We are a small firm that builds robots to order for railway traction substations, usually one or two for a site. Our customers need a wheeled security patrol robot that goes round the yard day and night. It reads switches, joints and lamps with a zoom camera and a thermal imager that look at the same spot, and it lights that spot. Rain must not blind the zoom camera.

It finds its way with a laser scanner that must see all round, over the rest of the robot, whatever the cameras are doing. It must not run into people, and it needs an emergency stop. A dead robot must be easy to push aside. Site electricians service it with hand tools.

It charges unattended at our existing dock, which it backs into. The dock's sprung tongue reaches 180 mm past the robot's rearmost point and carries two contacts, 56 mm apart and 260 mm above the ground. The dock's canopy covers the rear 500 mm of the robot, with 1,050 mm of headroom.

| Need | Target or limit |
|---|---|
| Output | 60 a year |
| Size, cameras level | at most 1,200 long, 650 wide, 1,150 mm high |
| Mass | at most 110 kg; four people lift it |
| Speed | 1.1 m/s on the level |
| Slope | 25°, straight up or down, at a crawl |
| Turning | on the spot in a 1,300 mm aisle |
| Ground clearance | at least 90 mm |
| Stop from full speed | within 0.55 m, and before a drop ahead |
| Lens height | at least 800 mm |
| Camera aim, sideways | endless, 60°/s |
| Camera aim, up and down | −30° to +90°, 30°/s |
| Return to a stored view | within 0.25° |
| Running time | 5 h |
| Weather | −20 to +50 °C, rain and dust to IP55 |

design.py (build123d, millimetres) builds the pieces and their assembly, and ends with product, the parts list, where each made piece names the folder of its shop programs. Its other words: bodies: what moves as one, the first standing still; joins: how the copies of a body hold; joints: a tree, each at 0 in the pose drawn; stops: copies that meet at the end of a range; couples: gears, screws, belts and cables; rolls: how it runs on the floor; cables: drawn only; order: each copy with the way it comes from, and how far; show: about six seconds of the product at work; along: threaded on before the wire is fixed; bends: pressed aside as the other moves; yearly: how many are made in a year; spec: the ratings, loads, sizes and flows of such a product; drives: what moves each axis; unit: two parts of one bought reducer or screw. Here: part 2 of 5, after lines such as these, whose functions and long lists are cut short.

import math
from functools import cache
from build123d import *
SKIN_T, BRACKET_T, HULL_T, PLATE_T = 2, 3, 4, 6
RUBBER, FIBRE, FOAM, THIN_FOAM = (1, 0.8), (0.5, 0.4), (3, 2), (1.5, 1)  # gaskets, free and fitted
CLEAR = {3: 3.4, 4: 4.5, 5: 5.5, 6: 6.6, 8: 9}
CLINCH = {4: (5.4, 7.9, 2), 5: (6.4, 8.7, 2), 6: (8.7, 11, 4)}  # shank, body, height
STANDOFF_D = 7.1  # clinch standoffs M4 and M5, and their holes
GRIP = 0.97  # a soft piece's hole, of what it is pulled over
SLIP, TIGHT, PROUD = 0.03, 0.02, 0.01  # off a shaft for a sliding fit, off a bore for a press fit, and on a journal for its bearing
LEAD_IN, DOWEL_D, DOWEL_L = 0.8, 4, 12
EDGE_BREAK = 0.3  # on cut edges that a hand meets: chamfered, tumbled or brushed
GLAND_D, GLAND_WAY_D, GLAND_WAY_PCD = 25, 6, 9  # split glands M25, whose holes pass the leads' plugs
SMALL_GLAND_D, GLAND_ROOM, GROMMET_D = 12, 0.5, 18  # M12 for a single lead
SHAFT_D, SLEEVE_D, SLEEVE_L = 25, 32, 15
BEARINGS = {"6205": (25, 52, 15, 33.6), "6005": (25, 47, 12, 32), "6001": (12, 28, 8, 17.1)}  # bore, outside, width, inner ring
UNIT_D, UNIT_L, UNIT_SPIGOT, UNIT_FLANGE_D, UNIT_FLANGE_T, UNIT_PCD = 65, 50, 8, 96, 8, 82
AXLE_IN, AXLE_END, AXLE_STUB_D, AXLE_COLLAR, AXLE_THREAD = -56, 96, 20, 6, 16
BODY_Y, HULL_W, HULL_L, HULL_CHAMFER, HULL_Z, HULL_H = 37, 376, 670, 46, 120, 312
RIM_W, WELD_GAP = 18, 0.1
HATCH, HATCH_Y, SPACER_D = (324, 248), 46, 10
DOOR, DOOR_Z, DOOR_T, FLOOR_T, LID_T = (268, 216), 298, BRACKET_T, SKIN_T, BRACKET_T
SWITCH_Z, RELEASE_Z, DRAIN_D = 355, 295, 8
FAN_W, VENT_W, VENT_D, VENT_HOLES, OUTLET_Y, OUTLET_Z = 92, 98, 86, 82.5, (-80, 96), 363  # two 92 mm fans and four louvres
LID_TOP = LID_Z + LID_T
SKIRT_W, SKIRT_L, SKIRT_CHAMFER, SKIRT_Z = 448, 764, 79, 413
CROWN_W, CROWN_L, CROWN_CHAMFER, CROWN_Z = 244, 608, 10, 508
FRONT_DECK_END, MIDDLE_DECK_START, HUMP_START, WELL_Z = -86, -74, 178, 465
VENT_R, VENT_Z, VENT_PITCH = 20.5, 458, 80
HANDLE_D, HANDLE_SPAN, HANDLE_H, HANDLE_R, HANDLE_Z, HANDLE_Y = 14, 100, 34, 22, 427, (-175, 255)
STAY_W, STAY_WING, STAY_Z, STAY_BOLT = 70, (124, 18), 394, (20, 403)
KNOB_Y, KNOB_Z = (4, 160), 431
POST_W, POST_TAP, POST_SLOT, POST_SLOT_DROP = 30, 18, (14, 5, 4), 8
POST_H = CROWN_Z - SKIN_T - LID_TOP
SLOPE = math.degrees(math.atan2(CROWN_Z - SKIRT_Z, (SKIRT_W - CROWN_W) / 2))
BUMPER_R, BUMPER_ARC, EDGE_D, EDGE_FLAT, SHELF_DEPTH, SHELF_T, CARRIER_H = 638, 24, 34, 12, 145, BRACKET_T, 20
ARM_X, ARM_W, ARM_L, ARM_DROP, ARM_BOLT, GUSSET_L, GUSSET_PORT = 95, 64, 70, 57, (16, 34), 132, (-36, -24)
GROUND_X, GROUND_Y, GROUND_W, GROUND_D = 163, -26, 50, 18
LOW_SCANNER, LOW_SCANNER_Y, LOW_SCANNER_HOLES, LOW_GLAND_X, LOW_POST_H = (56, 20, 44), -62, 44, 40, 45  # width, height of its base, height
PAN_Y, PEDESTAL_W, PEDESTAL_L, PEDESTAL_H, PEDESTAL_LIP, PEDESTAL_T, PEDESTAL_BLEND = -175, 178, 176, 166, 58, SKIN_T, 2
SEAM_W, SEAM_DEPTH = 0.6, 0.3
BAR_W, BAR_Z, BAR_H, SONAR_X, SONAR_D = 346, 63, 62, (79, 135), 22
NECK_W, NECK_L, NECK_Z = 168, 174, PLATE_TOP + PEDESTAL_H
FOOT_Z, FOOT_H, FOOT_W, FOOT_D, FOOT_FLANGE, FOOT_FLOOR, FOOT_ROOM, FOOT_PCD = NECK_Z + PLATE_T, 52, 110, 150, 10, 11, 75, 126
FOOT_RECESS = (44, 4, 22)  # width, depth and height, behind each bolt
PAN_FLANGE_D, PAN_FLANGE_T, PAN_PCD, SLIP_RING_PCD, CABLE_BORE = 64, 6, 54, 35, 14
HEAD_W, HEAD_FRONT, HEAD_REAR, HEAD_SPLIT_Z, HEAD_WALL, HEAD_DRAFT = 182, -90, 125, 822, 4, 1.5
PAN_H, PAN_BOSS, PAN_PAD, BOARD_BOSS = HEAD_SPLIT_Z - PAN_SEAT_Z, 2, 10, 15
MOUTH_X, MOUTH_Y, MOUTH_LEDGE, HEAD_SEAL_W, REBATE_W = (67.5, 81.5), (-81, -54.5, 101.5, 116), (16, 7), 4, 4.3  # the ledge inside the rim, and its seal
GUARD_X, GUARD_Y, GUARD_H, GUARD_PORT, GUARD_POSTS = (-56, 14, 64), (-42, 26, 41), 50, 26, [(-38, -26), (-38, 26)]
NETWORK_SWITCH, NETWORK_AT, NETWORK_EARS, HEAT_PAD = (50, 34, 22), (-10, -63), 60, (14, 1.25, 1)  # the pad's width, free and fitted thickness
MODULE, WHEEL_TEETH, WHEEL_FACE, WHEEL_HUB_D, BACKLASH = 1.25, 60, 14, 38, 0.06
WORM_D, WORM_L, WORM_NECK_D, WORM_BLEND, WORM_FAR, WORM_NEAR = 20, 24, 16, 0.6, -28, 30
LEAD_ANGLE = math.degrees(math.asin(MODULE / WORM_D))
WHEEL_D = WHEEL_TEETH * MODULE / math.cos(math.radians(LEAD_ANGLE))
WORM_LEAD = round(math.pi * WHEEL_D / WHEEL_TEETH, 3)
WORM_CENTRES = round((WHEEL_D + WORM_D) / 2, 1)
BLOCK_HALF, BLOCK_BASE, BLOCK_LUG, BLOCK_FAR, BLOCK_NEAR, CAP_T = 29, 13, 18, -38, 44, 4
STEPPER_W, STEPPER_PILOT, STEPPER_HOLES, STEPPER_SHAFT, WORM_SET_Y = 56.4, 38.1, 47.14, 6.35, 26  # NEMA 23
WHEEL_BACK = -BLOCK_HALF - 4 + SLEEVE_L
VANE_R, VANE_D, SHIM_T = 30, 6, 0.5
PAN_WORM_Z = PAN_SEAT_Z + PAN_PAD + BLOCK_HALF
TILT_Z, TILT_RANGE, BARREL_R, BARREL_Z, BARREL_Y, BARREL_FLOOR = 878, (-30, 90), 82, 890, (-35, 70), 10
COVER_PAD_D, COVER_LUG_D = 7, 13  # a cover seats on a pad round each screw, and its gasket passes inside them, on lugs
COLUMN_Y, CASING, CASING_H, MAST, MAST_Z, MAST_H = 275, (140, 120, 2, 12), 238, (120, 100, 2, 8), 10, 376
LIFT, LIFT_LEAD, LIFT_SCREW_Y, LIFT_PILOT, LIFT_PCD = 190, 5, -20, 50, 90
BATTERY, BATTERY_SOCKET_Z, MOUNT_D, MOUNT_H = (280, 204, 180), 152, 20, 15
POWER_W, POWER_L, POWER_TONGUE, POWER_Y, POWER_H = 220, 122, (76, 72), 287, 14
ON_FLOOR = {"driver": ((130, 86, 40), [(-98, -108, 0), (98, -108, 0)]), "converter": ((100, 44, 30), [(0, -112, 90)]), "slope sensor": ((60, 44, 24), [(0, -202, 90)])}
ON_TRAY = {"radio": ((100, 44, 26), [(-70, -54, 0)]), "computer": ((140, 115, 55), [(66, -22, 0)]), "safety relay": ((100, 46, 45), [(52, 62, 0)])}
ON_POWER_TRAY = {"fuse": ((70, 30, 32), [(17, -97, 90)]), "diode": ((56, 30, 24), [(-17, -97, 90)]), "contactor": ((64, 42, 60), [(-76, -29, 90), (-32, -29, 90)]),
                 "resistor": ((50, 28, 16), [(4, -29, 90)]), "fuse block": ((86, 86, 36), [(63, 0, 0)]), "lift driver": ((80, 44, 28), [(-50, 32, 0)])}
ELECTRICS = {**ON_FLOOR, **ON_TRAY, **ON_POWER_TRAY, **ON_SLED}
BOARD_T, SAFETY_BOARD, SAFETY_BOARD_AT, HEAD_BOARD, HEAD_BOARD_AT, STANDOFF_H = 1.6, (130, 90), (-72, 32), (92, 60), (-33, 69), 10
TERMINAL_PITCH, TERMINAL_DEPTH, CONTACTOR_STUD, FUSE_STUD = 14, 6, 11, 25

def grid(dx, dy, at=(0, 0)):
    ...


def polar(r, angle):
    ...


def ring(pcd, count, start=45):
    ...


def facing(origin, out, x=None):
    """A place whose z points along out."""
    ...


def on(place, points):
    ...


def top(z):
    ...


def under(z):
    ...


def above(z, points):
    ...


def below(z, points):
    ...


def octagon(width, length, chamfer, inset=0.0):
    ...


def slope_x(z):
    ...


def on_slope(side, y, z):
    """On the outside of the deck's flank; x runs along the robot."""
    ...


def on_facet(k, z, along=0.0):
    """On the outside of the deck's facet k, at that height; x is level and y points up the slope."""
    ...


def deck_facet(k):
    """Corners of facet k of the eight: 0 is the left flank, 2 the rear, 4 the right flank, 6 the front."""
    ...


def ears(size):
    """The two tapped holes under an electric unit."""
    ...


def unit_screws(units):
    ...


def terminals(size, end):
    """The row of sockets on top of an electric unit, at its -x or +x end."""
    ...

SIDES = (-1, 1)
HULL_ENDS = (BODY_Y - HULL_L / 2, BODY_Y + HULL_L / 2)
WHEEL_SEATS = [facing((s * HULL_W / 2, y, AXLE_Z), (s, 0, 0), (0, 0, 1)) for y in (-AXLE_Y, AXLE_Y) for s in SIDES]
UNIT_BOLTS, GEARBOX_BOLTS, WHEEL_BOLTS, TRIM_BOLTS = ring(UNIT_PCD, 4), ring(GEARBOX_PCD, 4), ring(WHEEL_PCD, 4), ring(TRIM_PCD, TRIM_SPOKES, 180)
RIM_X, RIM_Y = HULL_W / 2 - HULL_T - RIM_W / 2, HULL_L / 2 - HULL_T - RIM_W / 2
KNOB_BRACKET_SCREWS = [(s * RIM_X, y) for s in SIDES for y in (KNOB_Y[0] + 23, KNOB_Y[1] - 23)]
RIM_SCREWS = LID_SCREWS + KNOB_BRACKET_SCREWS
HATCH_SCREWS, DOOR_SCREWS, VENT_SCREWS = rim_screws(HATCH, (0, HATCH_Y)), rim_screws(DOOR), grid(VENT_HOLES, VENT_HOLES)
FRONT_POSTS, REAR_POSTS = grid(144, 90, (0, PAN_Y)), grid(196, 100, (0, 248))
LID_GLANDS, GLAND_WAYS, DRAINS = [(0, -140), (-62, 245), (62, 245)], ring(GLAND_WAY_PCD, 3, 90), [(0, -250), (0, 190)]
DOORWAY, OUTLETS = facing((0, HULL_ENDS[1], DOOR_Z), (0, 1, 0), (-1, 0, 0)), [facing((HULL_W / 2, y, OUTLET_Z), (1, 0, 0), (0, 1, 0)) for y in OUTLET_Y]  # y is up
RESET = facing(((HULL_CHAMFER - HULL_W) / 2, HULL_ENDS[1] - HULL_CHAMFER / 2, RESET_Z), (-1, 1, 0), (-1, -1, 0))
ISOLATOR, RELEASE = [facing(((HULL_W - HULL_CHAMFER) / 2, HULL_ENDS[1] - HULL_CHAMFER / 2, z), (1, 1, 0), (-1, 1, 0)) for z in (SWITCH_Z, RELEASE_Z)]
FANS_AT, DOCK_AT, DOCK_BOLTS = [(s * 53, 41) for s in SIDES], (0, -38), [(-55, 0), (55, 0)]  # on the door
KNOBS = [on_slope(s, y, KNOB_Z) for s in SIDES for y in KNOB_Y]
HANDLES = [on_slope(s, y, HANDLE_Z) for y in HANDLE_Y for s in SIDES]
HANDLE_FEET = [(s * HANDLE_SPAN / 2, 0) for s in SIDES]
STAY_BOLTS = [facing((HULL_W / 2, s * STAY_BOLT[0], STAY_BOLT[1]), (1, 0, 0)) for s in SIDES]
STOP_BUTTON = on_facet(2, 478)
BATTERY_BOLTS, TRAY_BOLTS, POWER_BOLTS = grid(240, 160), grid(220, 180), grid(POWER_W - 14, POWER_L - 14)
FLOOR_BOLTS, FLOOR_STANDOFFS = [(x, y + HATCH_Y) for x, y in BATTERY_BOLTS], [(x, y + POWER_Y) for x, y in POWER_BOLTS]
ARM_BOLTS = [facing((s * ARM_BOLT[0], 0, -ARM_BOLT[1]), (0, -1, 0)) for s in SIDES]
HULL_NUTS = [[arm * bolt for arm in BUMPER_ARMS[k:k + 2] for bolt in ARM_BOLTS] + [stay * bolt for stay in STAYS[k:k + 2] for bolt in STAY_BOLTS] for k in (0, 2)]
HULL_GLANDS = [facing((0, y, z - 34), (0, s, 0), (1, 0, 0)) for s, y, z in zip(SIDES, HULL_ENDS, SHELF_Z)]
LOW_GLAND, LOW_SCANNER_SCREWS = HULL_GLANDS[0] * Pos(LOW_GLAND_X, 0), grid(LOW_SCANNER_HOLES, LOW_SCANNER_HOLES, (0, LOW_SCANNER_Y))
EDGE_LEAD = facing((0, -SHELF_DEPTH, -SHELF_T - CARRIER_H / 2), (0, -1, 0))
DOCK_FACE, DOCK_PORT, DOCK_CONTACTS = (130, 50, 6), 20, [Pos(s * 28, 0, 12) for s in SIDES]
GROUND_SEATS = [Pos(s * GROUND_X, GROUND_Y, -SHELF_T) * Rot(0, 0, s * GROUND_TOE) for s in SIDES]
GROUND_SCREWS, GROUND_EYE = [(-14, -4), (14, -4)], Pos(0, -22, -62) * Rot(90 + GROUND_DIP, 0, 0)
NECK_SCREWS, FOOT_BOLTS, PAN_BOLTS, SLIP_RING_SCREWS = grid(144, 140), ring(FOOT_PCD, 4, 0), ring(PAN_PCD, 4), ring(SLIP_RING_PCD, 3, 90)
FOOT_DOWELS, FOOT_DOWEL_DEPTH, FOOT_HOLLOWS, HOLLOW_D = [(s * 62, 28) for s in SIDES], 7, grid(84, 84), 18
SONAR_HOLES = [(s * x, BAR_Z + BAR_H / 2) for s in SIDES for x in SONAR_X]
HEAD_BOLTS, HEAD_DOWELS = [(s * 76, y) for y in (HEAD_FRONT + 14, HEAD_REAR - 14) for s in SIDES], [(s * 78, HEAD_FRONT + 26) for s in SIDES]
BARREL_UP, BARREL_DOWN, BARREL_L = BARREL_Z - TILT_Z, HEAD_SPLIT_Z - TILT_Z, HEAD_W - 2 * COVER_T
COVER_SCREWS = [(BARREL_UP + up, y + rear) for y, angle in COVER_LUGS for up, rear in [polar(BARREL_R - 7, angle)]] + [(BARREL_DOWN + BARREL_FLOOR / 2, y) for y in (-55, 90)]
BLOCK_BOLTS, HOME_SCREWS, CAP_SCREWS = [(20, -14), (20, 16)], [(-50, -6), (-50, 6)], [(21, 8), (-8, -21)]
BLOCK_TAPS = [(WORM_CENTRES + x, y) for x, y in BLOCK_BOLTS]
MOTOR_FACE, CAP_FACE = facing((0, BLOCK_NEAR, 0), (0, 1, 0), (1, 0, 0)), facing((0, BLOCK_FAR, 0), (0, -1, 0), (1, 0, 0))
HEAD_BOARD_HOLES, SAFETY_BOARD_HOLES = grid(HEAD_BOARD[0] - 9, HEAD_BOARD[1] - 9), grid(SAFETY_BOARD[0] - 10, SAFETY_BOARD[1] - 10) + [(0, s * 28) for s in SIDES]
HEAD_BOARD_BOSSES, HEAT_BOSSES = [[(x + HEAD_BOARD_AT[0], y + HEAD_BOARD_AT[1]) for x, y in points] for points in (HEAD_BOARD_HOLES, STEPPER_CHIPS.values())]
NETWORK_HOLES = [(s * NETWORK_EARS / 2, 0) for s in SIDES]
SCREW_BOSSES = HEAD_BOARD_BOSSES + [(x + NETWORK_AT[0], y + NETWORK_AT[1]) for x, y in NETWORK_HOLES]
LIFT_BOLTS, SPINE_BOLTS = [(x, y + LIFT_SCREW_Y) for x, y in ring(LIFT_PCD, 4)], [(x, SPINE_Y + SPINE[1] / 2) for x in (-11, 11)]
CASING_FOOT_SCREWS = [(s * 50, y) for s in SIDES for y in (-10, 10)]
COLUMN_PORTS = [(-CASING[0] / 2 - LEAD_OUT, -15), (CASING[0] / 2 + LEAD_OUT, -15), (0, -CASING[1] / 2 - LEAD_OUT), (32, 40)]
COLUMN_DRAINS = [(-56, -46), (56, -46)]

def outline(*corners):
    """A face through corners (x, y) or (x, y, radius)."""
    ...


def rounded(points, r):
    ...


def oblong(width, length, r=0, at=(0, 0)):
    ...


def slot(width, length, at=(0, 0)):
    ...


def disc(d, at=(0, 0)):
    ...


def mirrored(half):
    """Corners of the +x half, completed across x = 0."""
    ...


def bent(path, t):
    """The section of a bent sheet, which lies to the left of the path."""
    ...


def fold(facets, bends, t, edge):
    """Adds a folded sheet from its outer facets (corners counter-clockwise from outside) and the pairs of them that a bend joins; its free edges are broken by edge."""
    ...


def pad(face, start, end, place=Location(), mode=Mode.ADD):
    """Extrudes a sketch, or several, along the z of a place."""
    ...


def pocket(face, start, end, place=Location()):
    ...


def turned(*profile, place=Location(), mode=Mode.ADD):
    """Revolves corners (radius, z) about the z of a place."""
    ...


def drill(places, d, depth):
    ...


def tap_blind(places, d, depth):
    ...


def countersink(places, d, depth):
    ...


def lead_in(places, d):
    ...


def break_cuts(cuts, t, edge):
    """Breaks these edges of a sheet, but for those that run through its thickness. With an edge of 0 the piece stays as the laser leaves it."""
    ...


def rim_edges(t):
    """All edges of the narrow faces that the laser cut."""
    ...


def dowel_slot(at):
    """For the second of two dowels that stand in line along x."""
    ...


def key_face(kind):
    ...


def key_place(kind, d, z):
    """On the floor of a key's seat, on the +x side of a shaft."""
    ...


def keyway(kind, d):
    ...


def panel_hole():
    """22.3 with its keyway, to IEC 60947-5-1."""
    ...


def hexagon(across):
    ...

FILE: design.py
def make_gear_motor_output():
    with BuildPart() as output:
        turned((0, -39.8), (20, -39.8), (20, -37), (15, -37), (15, 3), (AXLE_STUB_D / 2, 3), (AXLE_STUB_D / 2, -36), (0, -36))
        pocket(keyway("gearbox", AXLE_STUB_D), -36, 3)
    return output.part


# Hull
def hull_half(s, edge):
    """Adds the front (-1) or rear (1) half of the wall, with the holes for its axles, bumper, handle stays, gland and air outlet."""
    x, y, end = HULL_W / 2, HULL_ENDS[s > 0], s > 0
    half = [(x, BODY_Y), (x, y - s * HULL_CHAMFER), (x - HULL_CHAMFER, y)]
    pad(bent(mirrored(half)[::s], HULL_T), HULL_Z, HULL_Z + HULL_H)
    break_cuts(edges().filter_by(Plane.XY), HULL_T, edge)
    for wheel in WHEEL_SEATS[2 * end:2 * end + 2]:
        drill([wheel], UNIT_D + 0.3, HULL_T)
        drill(on(wheel, UNIT_BOLTS), CLEAR[6], HULL_T)
    drill(HULL_NUTS[end], CLINCH[6][0], HULL_T)
    drill([HULL_GLANDS[end]], (GLAND_D, SMALL_GLAND_D)[end] + GLAND_ROOM, HULL_T)
    drill([OUTLETS[end]], VENT_D, HULL_T)  # under the left skirt
    drill(on(OUTLETS[end], VENT_SCREWS), CLINCH[4][0], HULL_T)


def make_hull_front(edge=EDGE_BREAK):
    with BuildPart() as front:
        hull_half(-1, edge)
        drill([LOW_GLAND], SMALL_GLAND_D + GLAND_ROOM, HULL_T)
    return front.part


def make_hull_rear(edge=EDGE_BREAK):
    with BuildPart() as rear:
        hull_half(1, edge)
        for place in (ISOLATOR, RELEASE, RESET):
            pocket(panel_hole(), -HULL_T, 0, place)
        pocket(door_plan(RIM_W), -HULL_T, 0, DOORWAY)
        drill(on(DOORWAY, DOOR_SCREWS), CLINCH[4][0], HULL_T)
    return rear.part


def hull_plan(inset, r):
    return rounded([(x, y + BODY_Y) for x, y in octagon(HULL_W, HULL_L, HULL_CHAMFER, inset)], r)


def make_hull_floor():
    with BuildPart() as floor:  # a steel skid plate, which carries the battery and cools the drivers
        pad(hull_plan(HULL_T, HULL_T), 0, FLOOR_T)
        drill(above(FLOOR_T, FLOOR_BOLTS), CLEAR[6], FLOOR_T)
        drill(above(FLOOR_T, RIM_SCREWS), CLEAR[5], FLOOR_T)
        drill(above(FLOOR_T, unit_screws(ON_FLOOR)), CLEAR[4], FLOOR_T)
        drill(above(FLOOR_T, FLOOR_STANDOFFS), STANDOFF_D, FLOOR_T)
        drill(above(FLOOR_T, DRAINS), DRAIN_D, FLOOR_T)
    return floor.part


def make_hull_rim():
    with BuildPart() as rim:
        pad(hull_plan(HULL_T + WELD_GAP, HULL_T) - hull_plan(HULL_T + RIM_W, 10), 0, PLATE_T)
        drill(above(PLATE_T, RIM_SCREWS), 5, PLATE_T)
    return rim.part


def make_rim_gasket():
    with BuildPart() as gasket:
        pad(hull_plan(HULL_T, HULL_T) - hull_plan(HULL_T + RIM_W, 10), 0, FOAM[0])
        drill(above(FOAM[0], RIM_SCREWS), GRIP * SPACER_D, FOAM[0])
    return gasket.part


def hatch_plan(inset):
    return oblong(HATCH[0] - 2 * inset, HATCH[1] - 2 * inset, 10, (0, HATCH_Y))


def door_plan(inset):
    return oblong(DOOR[0] - 2 * inset, DOOR[1] - 2 * inset, 10)


def make_hull_lid():
    with BuildPart() as lid:  # it sheds the rain that passes the deck
        pad(hull_plan(0, 2 * HULL_T) - hatch_plan(RIM_W), 0, LID_T)
        drill(above(LID_T, RIM_SCREWS), CLEAR[5], LID_T)
        drill(above(LID_T, FRONT_POSTS + REAR_POSTS), CLEAR[6], LID_T)
        drill(above(LID_T, HATCH_SCREWS), CLINCH[4][0], LID_T)
        drill(above(LID_T, LID_GLANDS), GLAND_D + GLAND_ROOM, LID_T)
    return lid.part


def make_hatch_gasket():
    with BuildPart() as gasket:
        pad(hatch_plan(0) - hatch_plan(RIM_W), 0, FOAM[0])
        drill(above(FOAM[0], HATCH_SCREWS), GRIP * SPACER_D, FOAM[0])
    return gasket.part


def make_hatch():
    with BuildPart() as hatch:  # the electronics tray and the battery lift out here
        pad(hatch_plan(0), 0, SKIN_T)
        drill(above(SKIN_T, HATCH_SCREWS), CLEAR[4], SKIN_T)
    return hatch.part


def make_door_gasket():
    with BuildPart() as gasket:
        pad(door_plan(0) - door_plan(RIM_W), 0, FOAM[0])
        drill(above(FOAM[0], DOOR_SCREWS), GRIP * SPACER_D, FOAM[0])
    return gasket.part


def make_rear_door():
    fans, dock = above(DOOR_T, FANS_AT), Pos(*DOCK_AT, DOOR_T)
    with BuildPart() as door:  # over the fuses and the power tray, which comes out here
        pad(door_plan(0), 0, DOOR_T)
        drill(above(DOOR_T, DOOR_SCREWS) + [screw for fan in fans for screw in on(fan, VENT_SCREWS)], CLEAR[4], DOOR_T)
        drill(fans, VENT_D, DOOR_T)
        drill([dock], DOCK_PORT, DOOR_T)
        drill(on(dock, DOCK_BOLTS), CLEAR[5], DOOR_T)
    return door.part


def make_post():
    with BuildPart() as post:
        pad(oblong(POST_W, POST_W), 0, POST_H)
        tap_blind([top(POST_H), under(0)], 6, POST_TAP)
        pocket(slot(*POST_SLOT[:2]), -POST_SLOT[2], 0, facing((0, -POST_W / 2, POST_H - POST_SLOT_DROP), (0, -1, 0), (1, 0, 0)))
    return post.part


def make_vent_gasket():
    with BuildPart() as gasket:
        pad(oblong(VENT_W, VENT_W, 4) - disc(VENT_D), 0, RUBBER[0])
        drill(above(RUBBER[0], VENT_SCREWS), CLEAR[4], RUBBER[0])
    return gasket.part


def make_vent_filter():
    with BuildPart() as louvre:  # its slats shed the rain outward
        pad(oblong(VENT_W, VENT_W, 4), 0, 2)
        pad(outline(*octagon(FAN_W, FAN_W, 20)), 2, 9)
        for start in (-35, 1):
            pocket([outline((y, 0), (y + 4, 0), (y - 2, 9), (y - 6, 9)) for y in range(-32, 35, 6)], start, start + 34, Plane.YZ.location)
        drill(above(2, VENT_SCREWS), CLEAR[4], 2)
    return louvre.part


def make_fan():
    with BuildPart() as fan:
        pad(oblong(FAN_W, FAN_W, 4) - disc(FAN_W - 4), -25, 0)
        pad(disc(36), -23, -2)
        add([Rot(0, 0, 360 * k / 7) * Pos(30.5, 0, -12) * Rot(40, 0, 0) * Solid.make_box(28, 20, 1.2, Plane((-14, -10, -0.6))) for k in range(7)])
        drill(above(0, VENT_SCREWS), 4.3, 25)
    return fan.part


# Deck
def flank(side, profile):
    """A facet on the deck's flank through corners (y, z)."""
    return [Vector(side * slope_x(z), y, z) for y, z in profile][::side]


def deck_lip(side, start, end, inner):
    return [Vector(side * x, y, CROWN_Z) for x, y in ((CROWN_W / 2, start), (CROWN_W / 2, end), (inner, end), (inner, start))][::side]


DECK_BENDS = [(0, 1), (0, 2), (1, 3), (2, 4), (3, 5), (4, 6)]  # end to corners, corners to flanks, flanks to lips


def make_front_deck(edge=EDGE_BREAK):
    low, _, _, high = deck_facet(0)
    profile = [(low.Y, SKIRT_Z), (FRONT_DECK_END, SKIRT_Z), (FRONT_DECK_END, CROWN_Z), (high.Y, CROWN_Z)]
    vent = disc(2 * VENT_R) & oblong(2 * VENT_R + 2, VENT_R + 1, at=(0, VENT_R / 2 + 0.5))
    with BuildPart() as deck:
        fold([deck_facet(6), deck_facet(5), deck_facet(7), *[flank(s, profile) for s in SIDES], *[deck_lip(s, high.Y + 16, FRONT_DECK_END, PEDESTAL_LIP) for s in SIDES]], DECK_BENDS, SKIN_T, edge)
        for place in [on_facet(6, VENT_Z, k * VENT_PITCH) for k in (-1, 0, 1)] + [on_facet(k, VENT_Z) for k in (5, 7)]:
            pocket(vent.face(), -SKIN_T, 0, place)
        break_cuts([e for face in deck.faces() for wire in face.inner_wires() for e in wire.edges()], SKIN_T, edge)
        drill([place for handle in HANDLES[:2] for place in on(handle, HANDLE_FEET)], CLEAR[6], SKIN_T)
        drill(above(CROWN_Z, FRONT_POSTS), 8, SKIN_T)
    return deck.part


def make_rear_deck(edge=EDGE_BREAK):
    _, low, high, _ = deck_facet(0)
    profile = [(HUMP_START, SKIRT_Z), (low.Y, SKIRT_Z), (high.Y, CROWN_Z), (HUMP_START, CROWN_Z)]
    with BuildPart() as deck:
        fold([deck_facet(2), deck_facet(3), deck_facet(1), *[flank(s, profile) for s in SIDES], *[deck_lip(s, HUMP_START, high.Y - 16, 91) for s in SIDES]], DECK_BENDS, SKIN_T, edge)
        drill([place for handle in HANDLES[2:] for place in on(handle, HANDLE_FEET)], CLEAR[6], SKIN_T)
        drill(above(CROWN_Z, REAR_POSTS), 8, SKIN_T)
        pocket(panel_hole(), -SKIN_T, 0, STOP_BUTTON)
    return deck.part


def inside_flank(z):
    return slope_x(z) - SKIN_T / math.sin(math.radians(SLOPE))


def make_middle_deck(edge=EDGE_BREAK):
    with BuildPart() as deck:  # the four knobs free it
        pad(bent(mirrored([(SKIRT_W / 2, SKIRT_Z), (slope_x(WELL_Z), WELL_Z)]), SKIN_T), 1 - HUMP_START, -MIDDLE_DECK_START, Plane.XZ.location)
        break_cuts(rim_edges(SKIN_T), SKIN_T, edge)
        drill(KNOBS, 8, SKIN_T)
    return deck.part


def make_handle_stay():
    """Takes a handle's load from under the flank to the hull's wall."""
    flank, wall = on_slope(1, 0, HANDLE_Z) * top(-SKIN_T), HULL_W / 2
    end, apex = (flank * Pos(0, -2 - STAY_WING[1] / 2)).position, SKIRT_Z + (inside_flank(SKIRT_Z) - wall) * math.tan(math.radians(SLOPE))
    with BuildPart() as stay:
        pad(bent([(end.X, end.Z), (wall, apex), (wall, STAY_Z)], HULL_T), -STAY_W / 2, STAY_W / 2, Plane.XZ.location)
        pad(oblong(*STAY_WING, 3, (0, -2)), -HULL_T, 0, flank)
        drill(on(flank, HANDLE_FEET), CLEAR[6], HULL_T)
        drill([bolt * top(HULL_T) for bolt in STAY_BOLTS], 7, HULL_T)
    return stay.part


def make_knob_bracket():
    z = LID_TOP + BRACKET_T
    with BuildPart() as bracket:
        pad(bent([(inside_flank(z - 21), z - 21), (inside_flank(z), z), (RIM_X - 10, z)], BRACKET_T), -KNOB_Y[1] - 15, 15 - KNOB_Y[0], Plane.XZ.location)
        drill(above(z, KNOB_BRACKET_SCREWS[2:]), CLEAR[5], BRACKET_T)
        drill([knob * top(-SKIN_T) for knob in KNOBS[2:]], CLINCH[6][0], BRACKET_T)
    return bracket.part


def make_star_knob():
    with BuildPart() as knob:
        turned((0, -10), (3, -10), (3, 0), (6.5, 0), (6.5, 10), (15, 11), (15, 18), (12, 20), (0, 20))
        drill(above(21, ring(34, 5)), 11, 11.5)
    return knob.part


def make_handle():
    half, r = HANDLE_SPAN / 2, HANDLE_D / 2
    with BuildPart() as handle:
        with BuildLine(Plane.XZ) as path:
            FilletPolyline((-half, 0), (-half, HANDLE_H), (half, HANDLE_H), (half, 0), radius=HANDLE_R)
        sweep(disc(2 * r, (-half, 0)), path.line)
        tap_blind(below(0, HANDLE_FEET), 6, 12)
    return handle.part


def crown_plate(start, end, cut_end):
    """The outline of a plate on the deck's crown; the corners at cut_end follow the deck's."""
    x, s = CROWN_W / 2, math.copysign(1, cut_end - start - (end - start) / 2)
    other = start + end - cut_end
    return outline(*mirrored([(x, other, 2), (x, cut_end - s * CROWN_CHAMFER, 2), (x - CROWN_CHAMFER, cut_end, 2)]))


def make_front_plate():
    front = BODY_Y - CROWN_L / 2
    with BuildPart() as plate:
        pad(crown_plate(front, FRONT_DECK_END + 2, front), 0, PLATE_T)
        drill(above(PLATE_T, FRONT_POSTS), CLEAR[6], PLATE_T)
        pocket(oblong(104, 140, 15, (0, PAN_Y)), 0, PLATE_T)  # cable way, under the pedestal
    return plate.part


def make_rear_plate():
    rear = BODY_Y + CROWN_L / 2
    here = lambda points: above(PLATE_T, [(x, y + COLUMN_Y) for x, y in points])
    with BuildPart() as plate:
        pad(crown_plate(HUMP_START, rear, rear), 0, PLATE_T)
        countersink(above(PLATE_T, REAR_POSTS), 6, PLATE_T)
        drill(here([(0, LIFT_SCREW_Y)]), LIFT_PILOT + 0.3, PLATE_T)
        drill(here(LIFT_BOLTS), CLEAR[5], PLATE_T)
        drill(here(SPINE_BOLTS), CLEAR[8], PLATE_T)
        drill(here(COLUMN_DRAINS), 6, PLATE_T)
        drill(here(CASING_FOOT_SCREWS), 4, PLATE_T)
        drill(here(COLUMN_PORTS), GROMMET_D, PLATE_T)
    return plate.part


# Bumpers, about the middle of the shelf's inner edge
BUMPER_CENTRE = BUMPER_R - SHELF_DEPTH


def bumper_arc(r, angle):
    x, y = polar(r, angle - 90)
    return x, y + BUMPER_CENTRE


def make_bumper_shelf():
    x, y = bumper_arc(BUMPER_R, BUMPER_ARC)
    with BuildPart() as shelf:
        with BuildSketch(Plane.XY.offset(-SHELF_T)):
            with BuildLine():
                ThreePointArc((-x, y), (0, -SHELF_DEPTH), (x, y))
                FilletPolyline((x, y), (x - 3, y + 16), (178, -12), (130, 0), (-130, 0), (-178, -12), (3 - x, y + 16), (-x, y), radius=8)
            make_face()
        extrude(amount=SHELF_T)
        drill([screw for seat in GROUND_SEATS for screw in on(seat * top(SHELF_T), GROUND_SCREWS)], CLEAR[4], SHELF_T)
        countersink(above(0, LOW_SCANNER_SCREWS), 4, SHELF_T)
    return shelf.part


def round_bumper(section):
    """Revolves a section (radius, z) through the bumper's arc."""
    revolve(Pos(0, BUMPER_CENTRE) * Rot(0, 0, -90 - BUMPER_ARC) * (Plane.XZ * section), Axis((0, BUMPER_CENTRE, 0), (0, 0, 1)), 2 * BUMPER_ARC)


def make_edge_carrier():
    with BuildPart() as carrier:
        round_bumper(oblong(HULL_T, CARRIER_H, at=(BUMPER_R - HULL_T / 2, -SHELF_T - CARRIER_H / 2)))
        drill([EDGE_LEAD * top(1)], 6, HULL_T + 2)
    return carrier.part


def make_safety_edge():
    centre = (BUMPER_R + EDGE_FLAT, -(SHELF_T + CARRIER_H) / 2)
    with BuildPart() as edge:
        round_bumper((disc(EDGE_D, centre) & oblong(40, 40, at=(BUMPER_R + 20, centre[1]))).face() - disc(18, (centre[0] + 2, centre[1])))
        for s in SIDES:
            cap = facing((*bumper_arc(centre[0], s * BUMPER_ARC), centre[1]), (*polar(s, s * BUMPER_ARC), 0))
            turned((0, 0), (EDGE_D / 2 + 0.5, 0), (EDGE_D / 2 + 0.5, 22, 14), (0, 22), place=cap * top(0.2))
            pad(disc(22), -2, 1, cap)
    return edge.part


def make_bumper_arm():
    with BuildPart() as arm:
        pad(bent([(0, -ARM_DROP), (0, 0), (-ARM_L, 0)], HULL_T), -ARM_W / 2, ARM_W / 2, Plane.YZ.location)
        drill([bolt * top(HULL_T) for bolt in ARM_BOLTS], CLEAR[6], HULL_T)
    return arm.part


def make_bumper_gusset():
    """Under an arm's middle: x inward to the wall, as the arm's y, and y up."""
    edge = [(-HULL_T, 4 - ARM_DROP), (-HULL_T, -HULL_T - 5), (-HULL_T - 5, -HULL_T), (-ARM_L - 0.5, -HULL_T), (-ARM_L - 0.5, 0), (-GUSSET_L, 0), (-GUSSET_L, -10), (-46, 8 - ARM_DROP, 20)]
    with BuildPart() as gusset:
        pad(outline(*edge) - disc(GROMMET_D, GUSSET_PORT), -HULL_T / 2, HULL_T / 2)
    return gusset.part


def make_ground_holder():
    eye = lambda y, z: tuple((GROUND_EYE * Pos(0, y, z)).position)[1:]
    with BuildPart() as holder:
        pad(outline((-16, 0), (8, 0), (8, -34, 8), (*eye(-17, -34), 3), (*eye(-17, 0), 2), (*eye(17, 0), 2), (-16, -24, 8)), -GROUND_W / 2, GROUND_W / 2, Plane.YZ.location)
        tap_blind([GROUND_EYE], GROUND_D, 24)
        drill([GROUND_EYE], 10, 40)
        drill(above(0, GROUND_SCREWS), 5, 10)  # for heat-set inserts
    return holder.part


def make_ground_sensor():
    with BuildPart() as sensor:  # an optical one, as it looks at the ground aslant
        turned((0, -22), (GROUND_D / 2, -22), (GROUND_D / 2, 0), (12, 0), (12, 2), (11, 3), (7, 3), (7, 2), (0, 2))
    return sensor.part


def make_obstacle_scanner():
    """It hangs on four posts under the front shelf and scans level, 118 above the ground, beneath the safety edge."""
    width, base, high = LOW_SCANNER
    with BuildPart() as scanner:
        pad(oblong(width, width, 6, (0, LOW_SCANNER_Y)), -base, 0)
        turned((0, -base), (25, -base), (24, -high, 3), (0, -high), place=Pos(0, LOW_SCANNER_Y))
        drill(above(0, LOW_SCANNER_SCREWS), 4, 9)
    return scanner.part


def make_sonar():
    with BuildPart() as sonar:
        turned((0, -22), (SONAR_D / 2, -22), (SONAR_D / 2, 0), (14, 0), (14, 2), (13, 3), (10.5, 3), (10.5, 0), (0, 0))
    return sonar.part


def make_sonar_face():
    with BuildPart() as face:
        turned((0, 0), (10.5, 0), (10.5, 3.4), (0, 3.4))
    return face.part


# Electrics in the hull
def make_battery():
    length, width, high = BATTERY
    with BuildPart() as battery:  # two straps to lift it by, and its socket in the rear face
        pad(oblong(length, width, 10), 0, high)
        for y in (-45, 45):
            pad(bent([(75, high + 2), (55, high + 2), (40, high + 9), (-40, high + 9), (-55, high + 2), (-75, high + 2)], 2), y - 12, y + 12, Plane.XZ.location)
        pocket(oblong(60, 24, 4, (0, BATTERY_SOCKET_Z)), -width / 2, 10 - width / 2, Plane.XZ.location)
        drill(below(0, BATTERY_BOLTS), 6, 14)
        drill(above(high, TRAY_BOLTS), 5, 10)
    return battery.part


STANDOFFS = [(x + SAFETY_BOARD_AT[0], y + SAFETY_BOARD_AT[1]) for x, y in SAFETY_BOARD_HOLES]


def make_electronics_tray():
    with BuildPart() as tray:
        pad(oblong(*BATTERY[:2], 10), 0, SKIN_T)
        drill(above(SKIN_T, TRAY_BOLTS), CLEAR[5], SKIN_T)
        drill(above(SKIN_T, unit_screws(ON_TRAY)), CLEAR[4], SKIN_T)
        drill(above(SKIN_T, STANDOFFS), 4.2, SKIN_T)
    return tray.part


def make_power_tray():
    x, y, (tongue_w, tongue_l) = POWER_W / 2, POWER_L / 2, POWER_TONGUE
    with BuildPart() as tray:  # its tongue lies between the rear motors
        pad(rounded(mirrored([(tongue_w / 2, -y - tongue_l), (tongue_w / 2, -y), (x, -y), (x, y)]), 4), 0, SKIN_T)
        drill(above(SKIN_T, POWER_BOLTS), CLEAR[5], SKIN_T)
        drill(above(SKIN_T, unit_screws(ON_POWER_TRAY)), CLEAR[4], SKIN_T)
    return tray.part


def make_unit(kind):
    """A boxed electric unit with its fins, terminals or coil."""
    length, width, high = size = ELECTRICS[kind][0]
    with BuildPart() as unit:
        pad(oblong(length, width, 3), 0, 12 if kind == "contactor" else high)
        if kind == "contactor":
            pad(disc(width - 2), 12, high - 8)
            pad([disc(8, (s * CONTACTOR_STUD, 0)) for s in SIDES], high - 8, high)
        elif kind == "fuse":
            pocket([oblong(14, width - 8, 2, (s * FUSE_STUD, 0)) for s in SIDES], high - TERMINAL_DEPTH, high)
        else:
            pocket([oblong(length - 36, 3, at=(0, y)) for y in range(8 - width // 2, width // 2 - 6, 7)], high - 6, high)
            pocket([oblong(10, 10, at=p) for end in SIDES for p in terminals(size, end)], high - TERMINAL_DEPTH, high)
        drill(below(0, ears(size)), 4, 8)
    return unit.part


def bare_board(size, holes):
    pad(oblong(*size, 3), 0, BOARD_T)
    drill(above(BOARD_T, holes), 3.2, BOARD_T)


def make_safety_board():
    with BuildPart() as board:
        bare_board(SAFETY_BOARD, SAFETY_BOARD_HOLES)
    return board.part


def make_head_board():
    with BuildPart() as board:
        bare_board(HEAD_BOARD, HEAD_BOARD_HOLES)
    return board.part


def make_stop_button():
    with BuildPart() as button:  # for a 22 mm panel hole
        turned((0, -32), (11, -32), (11, 0), (15, 0), (15, 8), (9, 8), (9, 15), (20, 15), (20, 25, 7), (0, 27))
        pad(oblong(3, 2, at=(0, 11.8)), -SKIN_T, 0)
    return button.part


def make_reset_button():
    with BuildPart() as button:  # for a 22 mm panel hole
        turned((0, -30), (11, -30), (11, 0), (15, 0), (15, 14, 2), (12, 14), (12, 12), (0, 12.5))
        pad(oblong(3, 2, at=(0, 11.8)), -SKIN_T, 0)
    return button.part


def make_isolator():
    with BuildPart() as isolator:  # for a 22 mm panel hole
        turned((0, -34), (11, -34), (11, 0), (20, 0), (20, 8), (12, 12), (0, 12))
        pad(slot(44, 10), 10, 26)
        pad(oblong(3, 2, at=(0, 11.8)), -SKIN_T, 0)
    return isolator.part


def make_release_socket():
    with BuildPart() as socket:  # with its screw cap, for a 22 mm panel hole
        turned((0, -26), (11, -26), (11, 0), (15, 0), (15, 3), (13, 3), (13, 12), (11, 14), (0, 14))
        pad(oblong(3, 2, at=(0, 11.8)), -SKIN_T, 0)
    return socket.part


def make_dock_block():
    """The dock meets it with a sprung, guided tongue, 180 long, that passes over the rear bumper."""
    contact = make_dock_contact()
    with BuildPart() as block:
        pad(oblong(*DOCK_FACE), 0, 14)
        pad(disc(18), -10, 0)
        pad([disc(SPACER_D, p) for p in DOCK_BOLTS], -THIN_FOAM[1], 0)
        add([place * contact for place in DOCK_CONTACTS], mode=Mode.SUBTRACT)
        drill(below(-THIN_FOAM[1], DOCK_BOLTS), 5, 10)
    return block.part


def make_dock_gasket():
    with BuildPart() as gasket:
        pad(oblong(*DOCK_FACE) - disc(DOCK_PORT), 0, THIN_FOAM[0])
        drill(above(THIN_FOAM[0], DOCK_BOLTS), GRIP * SPACER_D, THIN_FOAM[0])
    return gasket.part


def make_dock_contact():
    with BuildPart() as contact:
        pad(oblong(46, 38, 4), 0, 3)
        pad(oblong(48, 42, 4), -2, 0)
    return contact.part


# Pedestal, about the pan axis
def pedestal_half():
    w, bar = PEDESTAL_W / 2, BAR_W / 2
    return [(w, 0), (w, BAR_Z), (bar, BAR_Z), (bar, BAR_Z + BAR_H), (w, BAR_Z + BAR_H), (w, PEDESTAL_H)]


PEDESTAL_BOLTS, PEDESTAL_HALF = [(x, y - PAN_Y) for x, y in FRONT_POSTS if x > 0], PEDESTAL_L / 2 - BRACKET_T
PEDESTAL_SEAM = (BAR_W / 2 - 24, BAR_Z)  # under the bar, welded and ground flush


def make_pedestal_leg():
    with BuildPart() as leg:
        pad(bent([(PEDESTAL_LIP, 0), *pedestal_half()[:2], PEDESTAL_SEAM], PEDESTAL_T), -PEDESTAL_HALF, PEDESTAL_HALF, Plane.XZ.location)
        drill(above(PEDESTAL_T, PEDESTAL_BOLTS), CLEAR[6], PEDESTAL_T)
    return leg.part


SIDE_SEAM = (BAR_Z + BAR_H + 3 * PEDESTAL_T, PEDESTAL_H - 3 * PEDESTAL_T)  # the line down the middle of the flank, above the bar

def make_pedestal_side():
    with BuildPart() as side:
        pad(bent([PEDESTAL_SEAM, *pedestal_half()[2:], (PEDESTAL_LIP, PEDESTAL_H)], PEDESTAL_T), -PEDESTAL_HALF, PEDESTAL_HALF, Plane.XZ.location)
        pocket(oblong(2 * SEAM_DEPTH, SEAM_W, at=(PEDESTAL_W / 2, 0)), *SIDE_SEAM)
        drill(above(PEDESTAL_H, PEDESTAL_BOLTS), 12, PEDESTAL_T)  # for the driver
        pocket(slot(26, 16, (PEDESTAL_LIP, 0)), PEDESTAL_H - PEDESTAL_T, PEDESTAL_H)  # clears a clinch nut
        drill(above(PEDESTAL_H, [p for p in NECK_SCREWS if p[0] > 0]), CLINCH[5][0], PEDESTAL_T)
    return side.part


def pedestal_face(t):
    radii = (2, 1, 2, 2, 1, 2)
    pad(outline(*mirrored([(*p, k * PEDESTAL_T) for p, k in zip(pedestal_half(), radii)])), 0, t)


def make_pedestal_front():
    with BuildPart() as front:
        pedestal_face(BRACKET_T)
        fillet(front.edges().group_by(Axis.Z)[-1], PEDESTAL_BLEND)
        drill(above(BRACKET_T, SONAR_HOLES), SONAR_D, BRACKET_T)
    return front.part


def make_pedestal_back():
    with BuildPart() as back:
        pedestal_face(PEDESTAL_T)
    return back.part


def make_neck_plate():
    with BuildPart() as plate:
        pad(oblong(NECK_W, NECK_L, 6) - disc(PAN_FLANGE_D + 6), 0, PLATE_T)
        countersink(above(PLATE_T, NECK_SCREWS), 5, PLATE_T)
        drill(above(PLATE_T, FOOT_BOLTS), CLINCH[6][0], PLATE_T)
        drill(above(PLATE_T, FOOT_DOWELS), DOWEL_D, PLATE_T)  # H7 for m6 dowels
    return plate.part


# Pan axis
def make_pan_foot():
    with BuildPart() as foot:
        pad(disc(FOOT_D), 0, FOOT_FLANGE)
        pad(oblong(FOOT_W, FOOT_W, 14), 0, FOOT_H)
        pocket([Rot(0, 0, 90 * k) * oblong(30, FOOT_RECESS[0], 10, (FOOT_W / 2 + 15 - FOOT_RECESS[1], 0)) for k in range(4)], FOOT_FLANGE, FOOT_FLANGE + FOOT_RECESS[2])
        drill(above(FOOT_FLANGE, FOOT_BOLTS), CLEAR[6], FOOT_FLANGE)
        drill([top(FOOT_H)], 80, 8.5)  # seat of a 65 x 80 x 8 seal
        drill([top(FOOT_H)], FOOT_ROOM, FOOT_H - FOOT_FLOOR)
        drill([top(FOOT_FLOOR)], SHAFT_D, FOOT_FLOOR)
        lead_in([top(FOOT_H)], 80)
        lead_in([under(0)], SHAFT_D)
        drill(above(FOOT_FLOOR, PAN_BOLTS), 5, FOOT_FLOOR)
        drill(below(0, FOOT_HOLLOWS), HOLLOW_D, FOOT_H - 5)
        drill(below(0, FOOT_DOWELS[:1]), DOWEL_D, FOOT_DOWEL_DEPTH)
        pocket(dowel_slot(FOOT_DOWELS[1]), 0, FOOT_DOWEL_DEPTH)
    return foot.part


PAN_WHEEL_Z = PAN_WORM_Z - FOOT_Z
PAN_END, PAN_KEY_Z = PAN_WHEEL_Z + 17, PAN_WHEEL_Z - 7


def make_pan_shaft():
    r, bore, flange = SHAFT_D / 2, CABLE_BORE / 2, PAN_FLANGE_D / 2
    with BuildPart() as shaft:  # M25 x 1.5 at the top
        turned((bore + 1, -PAN_FLANGE_T), (flange, -PAN_FLANGE_T), (flange, 0), (r - SLIP / 2, 0), (r - SLIP / 2, PAN_END - 1), (r - 1, PAN_END), (bore + 1, PAN_END), (bore, PAN_END - 1), (bore, 1 - PAN_FLANGE_T))
        pocket(key_face("head"), 0, 6, key_place("head", SHAFT_D, PAN_KEY_Z))
        drill(above(0, PAN_BOLTS), CLEAR[5], PAN_FLANGE_T)
        drill(above(0, SLIP_RING_SCREWS), 3, PAN_FLANGE_T)
    return shaft.part


def make_lock_nut():
    with BuildPart() as nut:  # KM5
        turned((SHAFT_D / 2, 0), (16, 0), (19, 1.5), (19, 7), (SHAFT_D / 2, 7))
        pocket([Rot(0, 0, 90 * k) * oblong(4, 5, at=(19, 0)) for k in range(4)], 0, 7)
    return nut.part


def make_slip_ring():
    with BuildPart() as capsule:
        turned((0, -34), (11, -34), (11, -2.5), (22, -2.5), (22, 0), (4.6, 0), (4.6, -5), (7.1, -5), (7.1, -10), (0, -10))
        drill(above(0, SLIP_RING_SCREWS), CLEAR[3], 2.5)
    return capsule.part


def make_slip_ring_rotor():
    with BuildPart() as rotor:
        turned((0, -9.9), (7, -9.9), (7, -5.1), (4.5, -5.1), (4.5, 9), (0, 9))
    return rotor.part


def pan_plan(inset, r):
    return oblong(HEAD_W - 2 * inset, HEAD_REAR - HEAD_FRONT - 2 * inset, r, (0, (HEAD_FRONT + HEAD_REAR) / 2))


PAN_FLOOR = PAN_BOSS + HEAD_WALL + 1


def pan_lean(z):
    return (PAN_H - z) * math.tan(math.radians(HEAD_DRAFT))


def pan_outside(stock):
    """The tray as cast, with that much stock on the faces that are machined."""
    with BuildPart() as tray:
        loft([top(z) * pan_plan(pan_lean(z), 10 - pan_lean(z)) for z in (PAN_BOSS, PAN_H + stock)])
        fillet(tray.edges().group_by(Axis.Z)[0], 7)
        turned((0, -stock), (53 - stock, -stock), (53 + PAN_BOSS, PAN_BOSS, 3), (60, PAN_BOSS), (60, PAN_BOSS + 1), (0, PAN_BOSS + 1))
    return tray.part


def pan_inside(inset):
    """Between the four bolt columns."""
    x, y0, y1 = HEAD_W / 2 - HEAD_WALL - inset, HEAD_FRONT + HEAD_WALL + inset, HEAD_REAR - HEAD_WALL - inset
    return outline(*mirrored([(x - 17, y0, 4), (x - 17, y0 + 29, 7), (x, y0 + 29, 4), (x, y1 - 17, 4), (x - 17, y1 - 17, 7), (x - 17, y1, 4)]))


def pan_mouth(grow):
    """Inside the ledge that carries the seal: it passes inboard of the bolts, the dowels and the side covers."""
    (corner, side), (front, first, last, rear) = MOUTH_X, MOUTH_Y
    corner, side, hollow, full = corner + grow, side + grow, 3 + grow, 9 - grow
    return outline(*mirrored([(corner, front - grow, hollow), (corner, first - grow, full), (side, first - grow, hollow), (side, last + grow, hollow), (corner, last + grow, full), (corner, rear + grow, hollow)]))


def pan_room(stock):
    """Above the drive's pad, the screws' bosses, and the two that take the stepper drivers' heat."""
    root, ledge = (PAN_H - drop for drop in MOUTH_LEDGE)
    with BuildPart() as room:
        loft([*[top(z) * pan_inside(pan_lean(z)) for z in (PAN_FLOOR, root)], *[top(z) * pan_mouth(0) for z in (ledge, PAN_H + stock)]], ruled=True)
        loft([top(z) * pan_pad(z - PAN_PAD) for z in (PAN_FLOOR - 1, PAN_PAD + stock)], mode=Mode.SUBTRACT)
        fillet(room.edges().group_by(Axis.Z)[0], 2.5)
        for points, r, high in ((SCREW_BOSSES, 4.5, BOARD_BOSS + stock), (HEAT_BOSSES, HEAT_PAD[0] / 2, BOARD_BOSS - HEAT_PAD[2] + stock)):
            for place in above(0, points):
                turned((0, PAN_FLOOR - 1), (r + 2.7, PAN_FLOOR - 1), (r + 2.7, PAN_FLOOR), (r + 0.5, PAN_FLOOR, 2.2), (r, high), (0, high), place=place, mode=Mode.SUBTRACT)
    return room.part


def pan_pad(inset):
    return oblong(136 - 2 * inset, 77 - 2 * inset, 12 - inset, (10, -2.5))


def make_pan_housing():
    outside, room = pan_outside(0), pan_room(0)
    with BuildPart() as housing:
        add(outside)
        add(room, mode=Mode.SUBTRACT)
        pocket(pan_mouth(REBATE_W), PAN_H - FOAM[1], PAN_H)
        drill([top(PAN_PAD)], UNIT_D, PAN_PAD)
        lead_in([under(0)], UNIT_D)
        drill(above(PAN_PAD, UNIT_BOLTS), 6, PAN_PAD)
        drill(above(PAN_PAD, BLOCK_TAPS), 5, PAN_PAD)
        drill(above(PAN_PAD, HOME_SCREWS), 3, PAN_PAD)
        drill(above(PAN_PAD, GUARD_POSTS), 4, PAN_PAD)
        tap_blind(above(BOARD_BOSS, SCREW_BOSSES), 3, 7.5)
        drill(above(PAN_H, HEAD_DOWELS), DOWEL_D, 7)  # H7 for m6 dowels
        drill(above(PAN_H, HEAD_BOLTS), CLEAR[5], PAN_H)
        drill(below(0, HEAD_BOLTS), 10, PAN_H - 61)
    return housing.part


def make_head_gasket():
    """The housings close metal to metal, and the tilt housing's milled floor alone squeezes it, by a third."""
    with BuildPart() as gasket:
        pad(pan_mouth(HEAD_SEAL_W) - pan_mouth(0), 0, FOAM[0])
    return gasket.part


def make_hexagon_post(high):
    with BuildPart() as post:
        pad(hexagon(7), 0, high)
        pad(disc(4), -8, 0)
        drill([top(high)], 4, 10)
    return post.part


def make_worm_guard():
    """It roofs the pan worm and its wheel. The tilt unit's leads are tied to its rear edge, and their slack lies on it."""
    (right, step, left), (front, short, rear) = GUARD_X, GUARD_Y
    with BuildPart() as guard:
        pad(rounded([(right, front), (left, front), (left, short), (step, short), (step, rear), (right, rear)], 4), 0, SKIN_T)
        drill([top(SKIN_T)], GUARD_PORT, SKIN_T)
        drill(above(SKIN_T, GUARD_POSTS), CLEAR[4], SKIN_T)
        pocket([slot(6, 3, (x, rear - 5)) for x in (-48, -28, -16, -4)], 0, SKIN_T)
    return guard.part


def make_heat_pad():
    with BuildPart() as heat_pad:
        pad(disc(HEAT_PAD[0]), 0, HEAT_PAD[1])
    return heat_pad.part


NETWORK_PORTS = [(16 * k, 0) for k in (-1, 0, 1)]


def make_network_switch():
    length, width, high = NETWORK_SWITCH
    with BuildPart() as switch:
        pad(oblong(length, width, 2), 0, high)
        pad(slot(NETWORK_EARS + 10, 10), 0, BOARD_T)
        pocket([oblong(12, 10, at=p) for p in NETWORK_PORTS], high - TERMINAL_DEPTH, high)
        drill(above(BOARD_T, NETWORK_HOLES), CLEAR[3], BOARD_T)
    return switch.part


# Worm drive
def tooth_gap():
    """One gap of the worm wheel, on the +x side."""
    pitch, alpha = WHEEL_D / 2, math.radians(20)
    base, involute = pitch * math.cos(alpha), lambda a: math.tan(a) - a
    radii = [pitch + MODULE * k for k in (-1.25, -0.3, 0.65, 1.6)]
    half = [math.degrees(math.pi / 2 / WHEEL_TEETH + BACKLASH / 2 / pitch - involute(alpha) + involute(math.acos(base / r))) for r in radii]
    flanks = [[polar(r, s * a) for r, a in zip(radii, half)] for s in SIDES]
    return Face(Wire([*map(Edge.make_spline, [[Vector(*p) for p in f] for f in flanks]), Edge.make_line(flanks[0][0], flanks[1][0]), Edge.make_line(flanks[0][-1], flanks[1][-1])]))


def make_worm_wheel():
    """A catalogue wheel, bored, keyed and drilled to order. Its throat wraps the worm, and the mesh is packed with synthetic grease."""
    bore, hub, tip, half = SHAFT_D / 2, WHEEL_HUB_D / 2, WHEEL_D / 2 + 1.5 * MODULE, WHEEL_FACE / 2
    twist = math.degrees((WHEEL_FACE + 2) * math.tan(math.radians(LEAD_ANGLE)) / (WHEEL_D / 2))
    with BuildPart() as wheel:
        turned((bore + 0.5, WHEEL_BACK), (hub - 0.5, WHEEL_BACK), (hub, WHEEL_BACK + 0.5), (hub, -half), (tip, -half), (tip, half), (bore + 0.5, half), (bore, half - 0.5), (bore, WHEEL_BACK + 0.5))
        Torus(WORM_CENTRES, WORM_D / 2 - MODULE, mode=Mode.SUBTRACT)
        gap = Solid.extrude_linear_with_rotation(top(-half - 1) * Rot(0, 0, -twist / 2) * tooth_gap(), (0, 0, 0), (0, 0, WHEEL_FACE + 2), twist)
        add([Rot(0, 0, 360 * k / WHEEL_TEETH) * gap for k in range(WHEEL_TEETH)], mode=Mode.SUBTRACT)
        pocket(keyway("head", SHAFT_D), WHEEL_BACK, half)
        drill(above(half, [(-VANE_R, 0)]), VANE_D - TIGHT, WHEEL_FACE)
        drill(above(half, ring(52, 8, 22.5)), 12, WHEEL_FACE)
    return wheel.part


WORM_BEARING = BEARINGS["6001"]
JOURNAL_D = WORM_BEARING[0] + PROUD
WORM_ROOT, WORM_TIP = WORM_D / 2 - 1.25 * MODULE, WORM_D / 2 + MODULE
WORM_GAP = WORM_LEAD / 2 - 2 * 1.25 * MODULE * math.tan(math.radians(20))  # across the groove's floor


def make_worm():
    """Along z; the motor's shaft enters at the top, in a bore that is ground with the journals and runs true to them within 0.01."""
    journal, neck, far, near, half = JOURNAL_D / 2, WORM_NECK_D / 2, WORM_FAR - WORM_BEARING[2], WORM_NEAR + WORM_BEARING[2], WORM_L / 2
    flare = (WORM_TIP + 0.2 - WORM_ROOT) * math.tan(math.radians(20))
    with BuildPart() as worm:
        turned((0, far), (journal - 0.5, far), (journal, far + 0.5), (journal, WORM_FAR), (neck, WORM_FAR), (neck, -half, WORM_BLEND), (WORM_TIP, -half), (WORM_TIP, half), (neck, half, WORM_BLEND), (neck, WORM_NEAR),
               (journal, WORM_NEAR), (journal, near - 0.5), (journal - 0.5, near), (0, near))
        groove = Plane.XZ * outline((WORM_ROOT, -WORM_GAP / 2), (WORM_TIP + 0.2, -WORM_GAP / 2 - flare), (WORM_TIP + 0.2, WORM_GAP / 2 + flare), (WORM_ROOT, WORM_GAP / 2))
        turn = Solid.sweep(groove, Wire([Edge.make_helix(WORM_LEAD, WORM_LEAD, WORM_D / 2)]), is_frenet=True)
        for k in range(-4, 4):
            add(top((k - 0.25) * WORM_LEAD) * turn, mode=Mode.SUBTRACT)
        drill([top(near)], STEPPER_SHAFT, near - WORM_SET_Y + 5)
        drill([facing((neck, 0, WORM_SET_Y), (1, 0, 0))], 4, neck)
    return worm.part


def make_worm_block():
    h, outside = BLOCK_HALF, WORM_BEARING[1]
    near_lug = [(-17, WORM_NEAR - 0.5), (h, WORM_NEAR - 0.5), (h, BLOCK_NEAR), (-h, BLOCK_NEAR), (-h, BLOCK_NEAR - 8), (-17, BLOCK_NEAR - 8, 6.5)]
    with BuildPart() as block:
        pad(outline((-17, BLOCK_FAR), (h, BLOCK_FAR), (h, WORM_FAR + 2), (-17, WORM_FAR + 2)), -h, BLOCK_LUG)
        pad(outline(*near_lug), -h, h)
        pad(outline((-17, WORM_FAR + 2), (h, WORM_FAR + 2), (h, WORM_NEAR), (-17, WORM_NEAR), (-17, WORM_NEAR - 0.5), (-11, 18, 10), (-11, -16, 10)), -h, BLOCK_BASE - h)
        drill([CAP_FACE], outside, WORM_NEAR + WORM_BEARING[2] - BLOCK_FAR)  # seats of two 6001 bearings; the far one enters first, and guides the other in
        lead_in([CAP_FACE], outside)
        drill([MOTOR_FACE], 24, 8)
        drill([MOTOR_FACE], STEPPER_PILOT + 0.9, 2)  # wide: the motor centres itself on the worm
        drill(on(MOTOR_FACE, grid(STEPPER_HOLES, STEPPER_HOLES)), 4, BLOCK_NEAR - WORM_NEAR + 0.5)
        tap_blind(on(CAP_FACE, CAP_SCREWS[1:]), 4, 9)
        drill(on(CAP_FACE, CAP_SCREWS[:1]), 4, WORM_FAR + 2 - BLOCK_FAR)
        drill(above(BLOCK_BASE - h, BLOCK_BOLTS), 6, BLOCK_BASE)  # wide, to set the mesh
    return block.part


def make_worm_cap():
    with BuildPart() as cap:
        pad(outline((-17, -BLOCK_HALF + 1, 4), (BLOCK_HALF - 1, -BLOCK_HALF + 1, 4), (BLOCK_HALF - 1, BLOCK_LUG - 1, 4), (-17, BLOCK_LUG - 1, 4)), 0, CAP_T)
        pad(disc(WORM_BEARING[1] - 0.1), BLOCK_FAR - WORM_FAR + WORM_BEARING[2] + SHIM_T + 0.02, 0)
        drill([top(CAP_T)], 22, 2 * CAP_T)
        drill(above(CAP_T, CAP_SCREWS), CLEAR[4], CAP_T)
    return cap.part


def make_stepper():
    with BuildPart() as stepper:
        pad(oblong(STEPPER_W, STEPPER_W, 4), 0, 5)
        pad(oblong(STEPPER_W, STEPPER_W) - [oblong(20, 20, 4, p) for p in grid(STEPPER_W + 1, STEPPER_W + 1)], 5, 56)
        pad(disc(30), 56, 70)
        pad(disc(STEPPER_PILOT), -1.6, 0)
        drill(above(5, grid(STEPPER_HOLES, STEPPER_HOLES)), 5, 5)
        drill([under(-1.6)], STEPPER_SHAFT + 0.2, 21.6)
    return stepper.part


def make_stepper_shaft():
    with BuildPart() as shaft:
        pad(disc(STEPPER_SHAFT - 0.01), -21, 19.9)
        pocket(oblong(2, 8, at=(STEPPER_SHAFT / 2 + 0.5, 0)), -21, -6)
    return shaft.part


def make_home_switch():
    with BuildPart() as switch:
        pad(oblong(18, 7, at=(-VANE_R, 0)), 0, 19)
        pad(outline((-VANE_R, -3.5), (-VANE_R, 3.5), (-44, 3.5), (-44, 10), (-55, 10), (-55, -10), (-44, -10), (-44, -3.5)), 0, 3)
        pocket(oblong(VANE_D + 3, 8, at=(-VANE_R, 0)), 7, 19)
        drill(above(3, HOME_SCREWS), CLEAR[3], 3)
    return switch.part


# Tilt axis: x up, y to the rear, z along the axis
def barrel_section(floor=0.0):
    r, (front, rear), bottom = BARREL_R, BARREL_Y, BARREL_DOWN + floor
    drop = math.sqrt(r * r - (front - HEAD_FRONT) ** 2)
    edges = [Edge.make_three_point_arc((BARREL_UP + r, y), (BARREL_UP, y + s * r), (BARREL_UP - drop, wall)) for s, y, wall in ((-1, front, HEAD_FRONT), (1, rear, HEAD_REAR))]
    skirt = Wire.make_polygon([(BARREL_UP - drop, HEAD_FRONT), (bottom, HEAD_FRONT), (bottom, HEAD_REAR), (BARREL_UP - drop, HEAD_REAR)], close=False)
    face = Face(Wire([*edges, *skirt.edges(), Edge.make_line((BARREL_UP + r, front), (BARREL_UP + r, rear))]))
    face = face.fillet_2d(10.5, [v for v in face.vertices() if abs(v.X - BARREL_UP + drop) < 1e-3])
    return face if face.normal_at().Z > 0 else -face


def barrel_room(lugs=True):
    r, (front, rear), floor = BARREL_R - HEAD_WALL, BARREL_Y, BARREL_DOWN + BARREL_FLOOR
    room = (slot(2 * r, rear - front + 2 * r, (BARREL_UP, (front + rear) / 2)) & oblong(4 * r, 4 * r, at=(floor + 2 * r, (front + rear) / 2))).face()
    return (room - [disc(COVER_LUG_D, p) for p in COVER_SCREWS]).face() if lugs else room


BARREL_BOTTOM = facing((BARREL_DOWN, 0, 0), (-1, 0, 0), (0, 0, -1))
BARREL_DOWELS, BARREL_DOWEL_DEPTH = [(x, -y) for x, y in HEAD_DOWELS], 6
